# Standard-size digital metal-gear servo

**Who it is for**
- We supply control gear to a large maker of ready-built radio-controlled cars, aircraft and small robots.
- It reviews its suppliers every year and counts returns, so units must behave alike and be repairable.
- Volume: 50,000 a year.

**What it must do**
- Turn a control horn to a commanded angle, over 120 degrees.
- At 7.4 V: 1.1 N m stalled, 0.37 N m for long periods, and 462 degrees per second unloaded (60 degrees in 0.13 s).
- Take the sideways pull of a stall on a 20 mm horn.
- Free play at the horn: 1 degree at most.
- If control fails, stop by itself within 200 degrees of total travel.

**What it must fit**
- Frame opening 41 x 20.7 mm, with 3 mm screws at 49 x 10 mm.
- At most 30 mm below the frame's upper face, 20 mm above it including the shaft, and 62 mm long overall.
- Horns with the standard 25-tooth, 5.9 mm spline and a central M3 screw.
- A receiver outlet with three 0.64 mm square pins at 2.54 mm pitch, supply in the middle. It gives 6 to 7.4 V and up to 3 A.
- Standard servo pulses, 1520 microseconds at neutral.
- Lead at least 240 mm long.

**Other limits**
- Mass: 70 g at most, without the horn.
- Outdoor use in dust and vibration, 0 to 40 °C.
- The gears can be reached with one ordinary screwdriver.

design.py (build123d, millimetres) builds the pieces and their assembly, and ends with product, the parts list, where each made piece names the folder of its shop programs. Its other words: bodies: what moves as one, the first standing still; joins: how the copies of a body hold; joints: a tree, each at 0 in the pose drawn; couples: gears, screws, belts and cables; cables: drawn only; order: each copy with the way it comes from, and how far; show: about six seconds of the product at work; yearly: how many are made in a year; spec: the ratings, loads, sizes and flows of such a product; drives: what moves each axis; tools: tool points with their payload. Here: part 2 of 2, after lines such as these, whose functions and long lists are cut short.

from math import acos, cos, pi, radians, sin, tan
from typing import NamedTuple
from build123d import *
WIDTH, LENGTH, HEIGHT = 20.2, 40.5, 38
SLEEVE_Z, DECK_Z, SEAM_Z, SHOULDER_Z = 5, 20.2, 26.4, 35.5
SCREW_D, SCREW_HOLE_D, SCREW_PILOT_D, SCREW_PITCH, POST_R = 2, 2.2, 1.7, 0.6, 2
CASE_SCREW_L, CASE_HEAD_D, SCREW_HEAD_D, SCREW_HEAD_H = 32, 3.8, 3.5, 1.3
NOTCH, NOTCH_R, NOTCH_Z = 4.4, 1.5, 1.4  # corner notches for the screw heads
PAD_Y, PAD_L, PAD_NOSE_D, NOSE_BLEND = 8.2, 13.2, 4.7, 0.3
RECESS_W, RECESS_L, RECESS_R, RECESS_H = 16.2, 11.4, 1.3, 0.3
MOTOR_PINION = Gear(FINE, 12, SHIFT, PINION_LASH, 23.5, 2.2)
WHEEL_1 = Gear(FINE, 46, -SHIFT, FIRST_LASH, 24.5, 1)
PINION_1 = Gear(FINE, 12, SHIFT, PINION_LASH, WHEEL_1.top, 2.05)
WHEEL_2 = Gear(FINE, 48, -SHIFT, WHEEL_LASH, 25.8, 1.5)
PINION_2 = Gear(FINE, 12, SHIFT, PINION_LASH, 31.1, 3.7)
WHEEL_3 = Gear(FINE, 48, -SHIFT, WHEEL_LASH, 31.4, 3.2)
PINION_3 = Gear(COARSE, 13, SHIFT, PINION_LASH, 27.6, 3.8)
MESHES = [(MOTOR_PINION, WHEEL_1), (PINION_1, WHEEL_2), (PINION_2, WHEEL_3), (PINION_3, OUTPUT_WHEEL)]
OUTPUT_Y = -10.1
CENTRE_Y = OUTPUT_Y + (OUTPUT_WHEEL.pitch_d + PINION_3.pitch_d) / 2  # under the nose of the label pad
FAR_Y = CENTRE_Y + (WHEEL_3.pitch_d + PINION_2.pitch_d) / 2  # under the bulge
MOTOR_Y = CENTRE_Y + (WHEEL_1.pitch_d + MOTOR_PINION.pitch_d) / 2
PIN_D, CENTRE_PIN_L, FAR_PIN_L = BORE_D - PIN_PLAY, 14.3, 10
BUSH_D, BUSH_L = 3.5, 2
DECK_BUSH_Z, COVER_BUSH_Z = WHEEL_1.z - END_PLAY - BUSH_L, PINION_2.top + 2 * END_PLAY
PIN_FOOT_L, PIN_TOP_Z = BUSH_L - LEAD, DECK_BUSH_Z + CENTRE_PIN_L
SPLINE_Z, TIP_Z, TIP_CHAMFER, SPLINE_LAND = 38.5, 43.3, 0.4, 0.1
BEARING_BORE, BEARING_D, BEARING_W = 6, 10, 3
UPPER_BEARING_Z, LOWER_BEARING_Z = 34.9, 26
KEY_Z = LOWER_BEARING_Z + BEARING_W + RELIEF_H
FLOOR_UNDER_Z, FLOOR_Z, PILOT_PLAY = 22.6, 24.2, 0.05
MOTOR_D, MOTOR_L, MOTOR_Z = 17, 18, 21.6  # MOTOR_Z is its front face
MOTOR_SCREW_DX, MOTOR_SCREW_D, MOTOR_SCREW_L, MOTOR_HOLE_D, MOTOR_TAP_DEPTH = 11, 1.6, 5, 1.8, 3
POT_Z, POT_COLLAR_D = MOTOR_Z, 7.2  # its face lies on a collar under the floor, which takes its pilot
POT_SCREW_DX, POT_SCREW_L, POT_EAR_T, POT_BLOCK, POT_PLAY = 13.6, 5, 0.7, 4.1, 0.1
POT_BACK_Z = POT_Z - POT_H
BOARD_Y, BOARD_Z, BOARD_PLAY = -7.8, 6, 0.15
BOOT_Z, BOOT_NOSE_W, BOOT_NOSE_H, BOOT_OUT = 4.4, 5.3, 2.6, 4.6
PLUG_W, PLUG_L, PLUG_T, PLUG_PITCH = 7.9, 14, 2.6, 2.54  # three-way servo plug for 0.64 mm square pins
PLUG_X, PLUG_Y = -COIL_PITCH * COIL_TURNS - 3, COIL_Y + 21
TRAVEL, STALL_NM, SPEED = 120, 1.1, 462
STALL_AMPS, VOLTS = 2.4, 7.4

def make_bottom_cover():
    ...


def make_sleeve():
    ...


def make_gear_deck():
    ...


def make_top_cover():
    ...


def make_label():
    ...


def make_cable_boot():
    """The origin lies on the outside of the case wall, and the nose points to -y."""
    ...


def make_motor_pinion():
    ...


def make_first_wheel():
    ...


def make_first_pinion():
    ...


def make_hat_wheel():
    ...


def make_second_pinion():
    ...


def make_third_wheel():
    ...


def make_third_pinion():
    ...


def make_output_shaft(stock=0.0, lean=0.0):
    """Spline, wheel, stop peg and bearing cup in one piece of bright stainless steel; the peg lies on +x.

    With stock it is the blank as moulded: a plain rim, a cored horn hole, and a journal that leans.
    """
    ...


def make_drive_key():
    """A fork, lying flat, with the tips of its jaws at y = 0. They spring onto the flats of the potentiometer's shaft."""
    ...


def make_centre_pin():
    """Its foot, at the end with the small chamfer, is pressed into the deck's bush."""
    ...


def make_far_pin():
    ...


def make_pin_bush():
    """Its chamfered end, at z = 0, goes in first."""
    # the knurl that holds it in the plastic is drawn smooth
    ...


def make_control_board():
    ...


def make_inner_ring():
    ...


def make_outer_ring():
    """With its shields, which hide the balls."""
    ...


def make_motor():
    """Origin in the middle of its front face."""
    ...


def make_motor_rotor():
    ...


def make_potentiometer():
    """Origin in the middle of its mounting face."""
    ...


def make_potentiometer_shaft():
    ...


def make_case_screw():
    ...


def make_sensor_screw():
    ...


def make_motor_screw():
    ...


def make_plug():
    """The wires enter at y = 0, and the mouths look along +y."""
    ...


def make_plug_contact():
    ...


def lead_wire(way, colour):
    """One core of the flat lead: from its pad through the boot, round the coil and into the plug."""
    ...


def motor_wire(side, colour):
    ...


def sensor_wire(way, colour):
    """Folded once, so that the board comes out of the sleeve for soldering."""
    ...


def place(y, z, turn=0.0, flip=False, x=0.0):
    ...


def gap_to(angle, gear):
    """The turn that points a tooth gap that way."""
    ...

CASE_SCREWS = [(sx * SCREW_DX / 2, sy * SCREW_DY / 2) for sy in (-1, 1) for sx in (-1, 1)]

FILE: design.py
if __name__ == "__main__":
    bush, contact = make_pin_bush(), make_plug_contact()
    case_screw, motor_screw, sensor_screw = make_case_screw(), make_motor_screw(), make_sensor_screw()
    assembly = Compound(children=[
        place(0, DECK_Z) * make_gear_deck(),  # Gear deck-1
        place(0, SLEEVE_Z) * make_sleeve(),  # Sleeve-1
        place(0, 0) * make_bottom_cover(),  # Bottom cover-1
        place(0, SEAM_Z) * make_top_cover(),  # Top cover-1
        place(PAD_Y, HEIGHT - RECESS_H) * make_label(),  # Label-1
        *[place(y, NOTCH_Z, flip=True, x=x) * case_screw for x, y in CASE_SCREWS],  # Case screw
        place(CENTRE_Y, DECK_BUSH_Z) * bush,  # Pin bush-1
        *[place(y, COVER_BUSH_Z + BUSH_L, flip=True) * bush for y in (CENTRE_Y, FAR_Y)],  # Pin bush
        place(CENTRE_Y, DECK_BUSH_Z) * make_centre_pin(),  # Centre pin-1
        place(FAR_Y, PIN_TOP_Z - FAR_PIN_L) * make_far_pin(),  # Far pin-1
        place(MOTOR_Y, MOTOR_Z) * make_motor(),  # Motor-1
        place(MOTOR_Y, MOTOR_Z) * make_motor_rotor(),  # Motor rotor-1
        *[place(MOTOR_Y, FLOOR_Z, x=side * MOTOR_SCREW_DX / 2) * motor_screw for side in (-1, 1)],  # Motor screw
        place(MOTOR_Y, MOTOR_PINION.top, -90, flip=True) * make_motor_pinion(),  # Motor pinion-1
        place(CENTRE_Y, WHEEL_1.z, gap_to(90, WHEEL_1)) * make_first_wheel(),  # First wheel-1
        place(CENTRE_Y, PINION_1.z, 90) * make_first_pinion(),  # First pinion-1
        place(FAR_Y, WHEEL_2.z, gap_to(-90, WHEEL_2)) * make_hat_wheel(),  # Hat wheel-1
        place(FAR_Y, PINION_2.z, -90) * make_second_pinion(),  # Second pinion-1
        place(CENTRE_Y, WHEEL_3.top, gap_to(90, WHEEL_3), flip=True) * make_third_wheel(),  # Third wheel-1
        place(CENTRE_Y, PINION_3.top, gap_to(-90, PINION_3), flip=True) * make_third_pinion(),  # Third pinion-1
        place(OUTPUT_Y, LOWER_BEARING_Z, -90) * make_output_shaft(),  # Output shaft-1
        place(OUTPUT_Y, KEY_Z, -90) * Rot(90, 0, 0) * make_drive_key(),  # Drive key-1
        place(OUTPUT_Y, UPPER_BEARING_Z) * make_inner_ring(),  # Upper bearing inner ring-1
        place(OUTPUT_Y, UPPER_BEARING_Z) * make_outer_ring(),  # Upper bearing outer ring-1
        place(OUTPUT_Y, LOWER_BEARING_Z) * make_inner_ring(),  # Lower bearing inner ring-1
        place(OUTPUT_Y, LOWER_BEARING_Z) * make_outer_ring(),  # Lower bearing outer ring-1
        place(OUTPUT_Y, POT_Z) * make_potentiometer(),  # Potentiometer-1
        place(OUTPUT_Y, POT_Z) * make_potentiometer_shaft(),  # Potentiometer shaft-1
        *[place(OUTPUT_Y, POT_BACK_Z, flip=True, x=side * POT_SCREW_DX / 2) * sensor_screw for side in (-1, 1)],  # Sensor screw
        place(BOARD_Y, BOARD_Z) * make_control_board(),  # Control board-1
        place(-LENGTH / 2, BOOT_Z) * make_cable_boot(),  # Cable boot-1
        place(PLUG_Y, PLUG_T / 2, x=PLUG_X) * make_plug(),  # Plug-1
        *[place(PLUG_Y, PLUG_T / 2, x=PLUG_X + way * PLUG_PITCH) * contact for way in (-1, 0, 1)],  # Plug contact
    ])

NYLON = {"material": "PA6-GF30", "finish": "#1f2226 plastic"}
WHEEL = {"material": "aluminium 7075-T6", "finish": "#5b5a55 anodised aluminium"}
PINION = {"material": "case-hardening steel 16MnCr5", "finish": "blackened steel"}
BRASS = {"material": "brass C360", "finish": "brass"}
PIN = {"material": "bearing steel 100Cr6", "finish": "steel"}
MOTOR = "brushed iron-core DC motor 17 x 18, 7.4 V 2.4 A stalled, 16000 rpm, 8.5 mNm, knurled 2 mm shaft"
POT = "servo potentiometer 5 kOhm, 220 degrees, 3 mm shaft with flats"
BEARING = f"ball bearing MR106ZZ {BEARING_BORE}x{BEARING_D}x{BEARING_W}"
PLUG = "servo lead 265 mm, 22 AWG, with JR plug, 3 crimp sockets at 2.54 mm, 3 A"
ABOVE, BELOW, Z_AXIS = [0, 0, 1], [0, 0, -1], [0, 0, 1]


def tapping(length):
    return [{"male": True, "d": SCREW_D, "pitch": -SCREW_PITCH, "from": [0, 0, 0], "to": [0, 0, -length]}]


def hinge(name, body, y, z, **more):
    return {"name": name, "type": "hinge", "on": "case", "moves": body, "at": [0, y, z], "axis": Z_AXIS, **more}


def mesh(follows, drive, gears, between):
    return {"follows": follows, "drive": drive, "ratio": -gears[1].teeth / gears[0].teeth, "between": between}


def put(*copies, way=ABOVE, travel=20):
    return {"put": list(copies), "from": way, "travel": travel}


product = {
    "name": "Digital metal-gear servo, standard size",
    "yearly": 50000,
    "pieces": {
        "Gear deck": {"folder": "gear_deck", **NYLON},
        "Sleeve": {"folder": "sleeve", "material": "aluminium 6063-T6", "finish": "#f03052 anodised aluminium"},
        "Bottom cover": {"folder": "bottom_cover", **NYLON},
        "Top cover": {"folder": "top_cover", **NYLON},
        "Label": {"folder": "label", "material": "PET", "finish": "#e8405c plastic"},
        "Cable boot": {"folder": "cable_boot", "material": "TPE", "finish": "black rubber"},
        "Pin bush": {"folder": "pin_bush", **BRASS},
        "Centre pin": {"folder": "centre_pin", **PIN},
        "Far pin": {"folder": "far_pin", **PIN},
        "Motor pinion": {"folder": "motor_pinion", **BRASS},
        "First wheel": {"folder": "first_wheel", **WHEEL},
        "First pinion": {"folder": "first_pinion", **PINION},
        "Hat wheel": {"folder": "hat_wheel", **WHEEL},
        "Second pinion": {"folder": "second_pinion", **PINION, "material": "alloy steel 42CrMo4"},
        "Third wheel": {"folder": "third_wheel", **WHEEL},
        "Third pinion": {"folder": "third_pinion", **PINION},
        "Output shaft": {"folder": "output_shaft", "material": "stainless steel 420", "finish": "stainless steel"},
        "Drive key": {"folder": "drive_key", "material": "acetal (POM)", "finish": "white plastic"},
        "Control board": {"folder": "control_board", "material": "FR4", "finish": "green plastic"},
        "Case screw": {"bought": f"pan-head screw for plastics {SCREW_D}x{CASE_SCREW_L}, cross recess", "material": "steel", "finish": "blackened steel", "threads": tapping(CASE_SCREW_L)},
        "Sensor screw": {"bought": f"pan-head screw for plastics {SCREW_D}x{POT_SCREW_L}, cross recess", "material": "steel", "finish": "zinc steel", "threads": tapping(POT_SCREW_L)},
        "Motor screw": {"bought": f"ISO7045 M{MOTOR_SCREW_D}x{MOTOR_SCREW_L}"},
        "Motor": {"bought": MOTOR, "material": "steel", "finish": "zinc steel", "grams": 15,
                  "threads": [{"male": False, "d": MOTOR_SCREW_D, "pitch": 0.35, "from": [x, 0, 0], "to": [x, 0, -MOTOR_TAP_DEPTH]}
                              for x in (-MOTOR_SCREW_DX / 2, MOTOR_SCREW_DX / 2)]},
        "Motor rotor": {"bought": MOTOR, "material": "steel", "finish": "copper", "grams": 6},
        "Potentiometer": {"bought": POT, "material": "PBT-GF30", "finish": "black plastic", "grams": 1},
        "Potentiometer shaft": {"bought": POT, "material": "brass", "finish": "brass", "grams": 0.7},
        "Upper bearing inner ring": {"bought": BEARING, "material": "steel", "finish": "steel", "grams": 0.2},
        "Upper bearing outer ring": {"bought": BEARING, "material": "steel", "finish": "steel", "grams": 0.5},
        "Lower bearing inner ring": {"bought": BEARING, "material": "steel", "finish": "steel", "grams": 0.2},
        "Lower bearing outer ring": {"bought": BEARING, "material": "steel", "finish": "steel", "grams": 0.5},
        "Plug": {"bought": PLUG, "material": "PA6", "finish": "black plastic", "grams": 0.2},
        "Plug contact": {"bought": PLUG, "material": "brass", "finish": "brass", "grams": 0.1},
    },
    "bodies": {
        "case": ["Gear deck-1"],
        "output": ["Output shaft-1", "Drive key-1", "Upper bearing inner ring-1", "Lower bearing outer ring-1", "Potentiometer shaft-1"],
        "gear 3": ["Third wheel-1", "Third pinion-1"],
        "gear 2": ["Hat wheel-1", "Second pinion-1"],
        "gear 1": ["First wheel-1", "First pinion-1"],
        "rotor": ["Motor rotor-1", "Motor pinion-1"],
    },
    "joins": [
        ["Pin bush-1", "Gear deck-1", "press"], ["Pin bush-2", "Top cover-1", "press"], ["Pin bush-3", "Top cover-1", "press"],
        ["Centre pin-1", "Pin bush-1", "press"], ["Far pin-1", "Gear deck-1", "press"], ["Label-1", "Top cover-1", "glue"],
        ["Motor pinion-1", "Motor rotor-1", "press"], ["First pinion-1", "First wheel-1", "press"],
        ["Second pinion-1", "Hat wheel-1", "press"], ["Third pinion-1", "Third wheel-1", "press"],
        ["Drive key-1", "Output shaft-1", "press"],  # its sprung jaws grip the potentiometer's flats without play, and slide along them
        ["Upper bearing outer ring-1", "Top cover-1", "press"], ["Lower bearing outer ring-1", "Output shaft-1", "press"],
    ],
    "joints": [
        # the range is what the controller allows; the stop peg leaves 30 degrees more each way
        hinge("output", "output", OUTPUT_Y, UPPER_BEARING_Z, range=[-TRAVEL / 2, TRAVEL / 2]),
        hinge("gear 3", "gear 3", CENTRE_Y, WHEEL_3.z),
        hinge("gear 2", "gear 2", FAR_Y, PINION_2.z),
        hinge("gear 1", "gear 1", CENTRE_Y, PINION_1.z),
        hinge("rotor", "rotor", MOTOR_Y, MOTOR_Z),
    ],
    "couples": [
        mesh("gear 3", "output", MESHES[3], ["Third pinion-1", "Output shaft-1"]),
        mesh("gear 2", "gear 3", MESHES[2], ["Second pinion-1", "Third wheel-1"]),
        mesh("gear 1", "gear 2", MESHES[1], ["First pinion-1", "Hat wheel-1"]),
        mesh("rotor", "gear 1", MESHES[0], ["Motor pinion-1", "First wheel-1"]),
    ],
    # 8.5 mN m x 198.2 x 0.9 at each of four meshes = 1.1 N m stalled, a third of it for good; 16000 rpm / 198.2 turns 60 degrees within 0.13 s
    "drives": [{"joint": "output", "by": ["Motor-1", "Motor rotor-1"], "rated": 0.37, "peak": STALL_NM, "speed": SPEED, "brake": False}],
    "tools": [{"on": "Output shaft-1", "at": [0, OUTPUT_Y, TIP_Z], "payload_kg": 5.6}],
    # Rails:  VBAT, 6 to 7.4 V and 2.4 A stalled, from the receiver by the red and brown cores (22 AWG) to J1;
    #         3.3 V and 10 mA from the regulator U2, for the controller U1 and the potentiometer.
    # Command: pulses on the orange core, from the plug to J1 and through R5 to a timer input of U1.
    # Motor:  H-bridge Q1 to Q4 (5 A); each gate has its own pin of U1, Q2 and Q3 through the level shifters Q5 and Q6,
    #         and the firmware never has the two of one side on together; two 24 AWG wires from the pads M1.
    # Sensor: the potentiometer's ends and wiper by three 30 AWG wires to the pads RV1, the wiper to an ADC input of U1.
    # It has no brake and no stop button: with Q1 and Q4 on the bridge shorts the motor, and pulling the plug cuts it.
    # The wires are soldered at both ends, and the lead's cores are crimped into the plug's contacts
    "cables": [
        lead_wire(-1, "#f7932e plastic"), lead_wire(0, "#e8202c plastic"), lead_wire(1, "#6b3a30 plastic"),
        motor_wire(0, "red plastic"), motor_wire(1, "black plastic"),
        sensor_wire(0, "red plastic"), sensor_wire(1, "white plastic"), sensor_wire(2, "black plastic"),
    ],
    "order": [
        {"group": "motor", "steps": [{"put": ["Motor-1", "Motor rotor-1"]}, put("Motor pinion-1")]},
        {"group": "gear 1", "steps": [{"put": ["First wheel-1"]}, put("First pinion-1")]},
        {"group": "gear 2", "steps": [{"put": ["Hat wheel-1"]}, put("Second pinion-1")]},
        {"group": "gear 3", "steps": [{"put": ["Third wheel-1"]}, put("Third pinion-1", way=BELOW)]},
        {"group": "output", "steps": [{"put": ["Output shaft-1"]}, put("Drive key-1", way=BELOW),
                                      put("Lower bearing inner ring-1", "Lower bearing outer ring-1", way=BELOW)]},
        {"group": "cover", "steps": [{"put": ["Top cover-1"]}, put("Pin bush-2", "Pin bush-3", way=BELOW),
                                     put("Upper bearing inner ring-1", "Upper bearing outer ring-1", way=BELOW)]},
        {"group": "centre axle", "steps": [{"put": ["Pin bush-1"]}, put("Centre pin-1")]},
        {"put": ["Gear deck-1"]},
        put("@centre axle"),
        put("Far pin-1"),
        put("Potentiometer-1", "Potentiometer shaft-1", way=BELOW),
        put("Sensor screw-1", "Sensor screw-2", way=BELOW),
        put("@motor", way=BELOW),
        put("Motor screw-1", "Motor screw-2"),  # with thread locker
        put("Sleeve-1", way=BELOW, travel=25),
        # the lead comes with its plug; it is threaded through the boot and soldered to the board before these go in
        put("Control board-1", way=BELOW),
        put("Cable boot-1", way=BELOW),
        put("Plug-1", "Plug contact-1", "Plug contact-2", "Plug contact-3", way=[0, 1, 0]),
        put("Bottom cover-1", way=BELOW),
        put("@gear 1"),
        put("@gear 2"),
        put("@output"),  # at mid-travel, with the potentiometer's flats turned across the case
        put("@gear 3"),
        put("@cover"),  # teeth and pins are greased first
        put("Case screw-1", "Case screw-2", "Case screw-3", "Case screw-4", way=BELOW, travel=40),
        put("Label-1"),
    ],
    "show": [
        {"move": {"output": TRAVEL / 2}, "seconds": 1.2},
        {"move": {"output": -TRAVEL / 2}, "seconds": 2},
        {"move": {"output": TRAVEL / 4}, "seconds": 1.6},
        {"move": {"output": 0}, "seconds": 1.2},
    ],
    "spec": {"grams": 62, "volts": VOLTS, "watts": round(VOLTS * STALL_AMPS), "mates": [["Output shaft-1", "M3"]],
             "loads": [{"joint": "output", "newton_metres": STALL_NM}]},
}
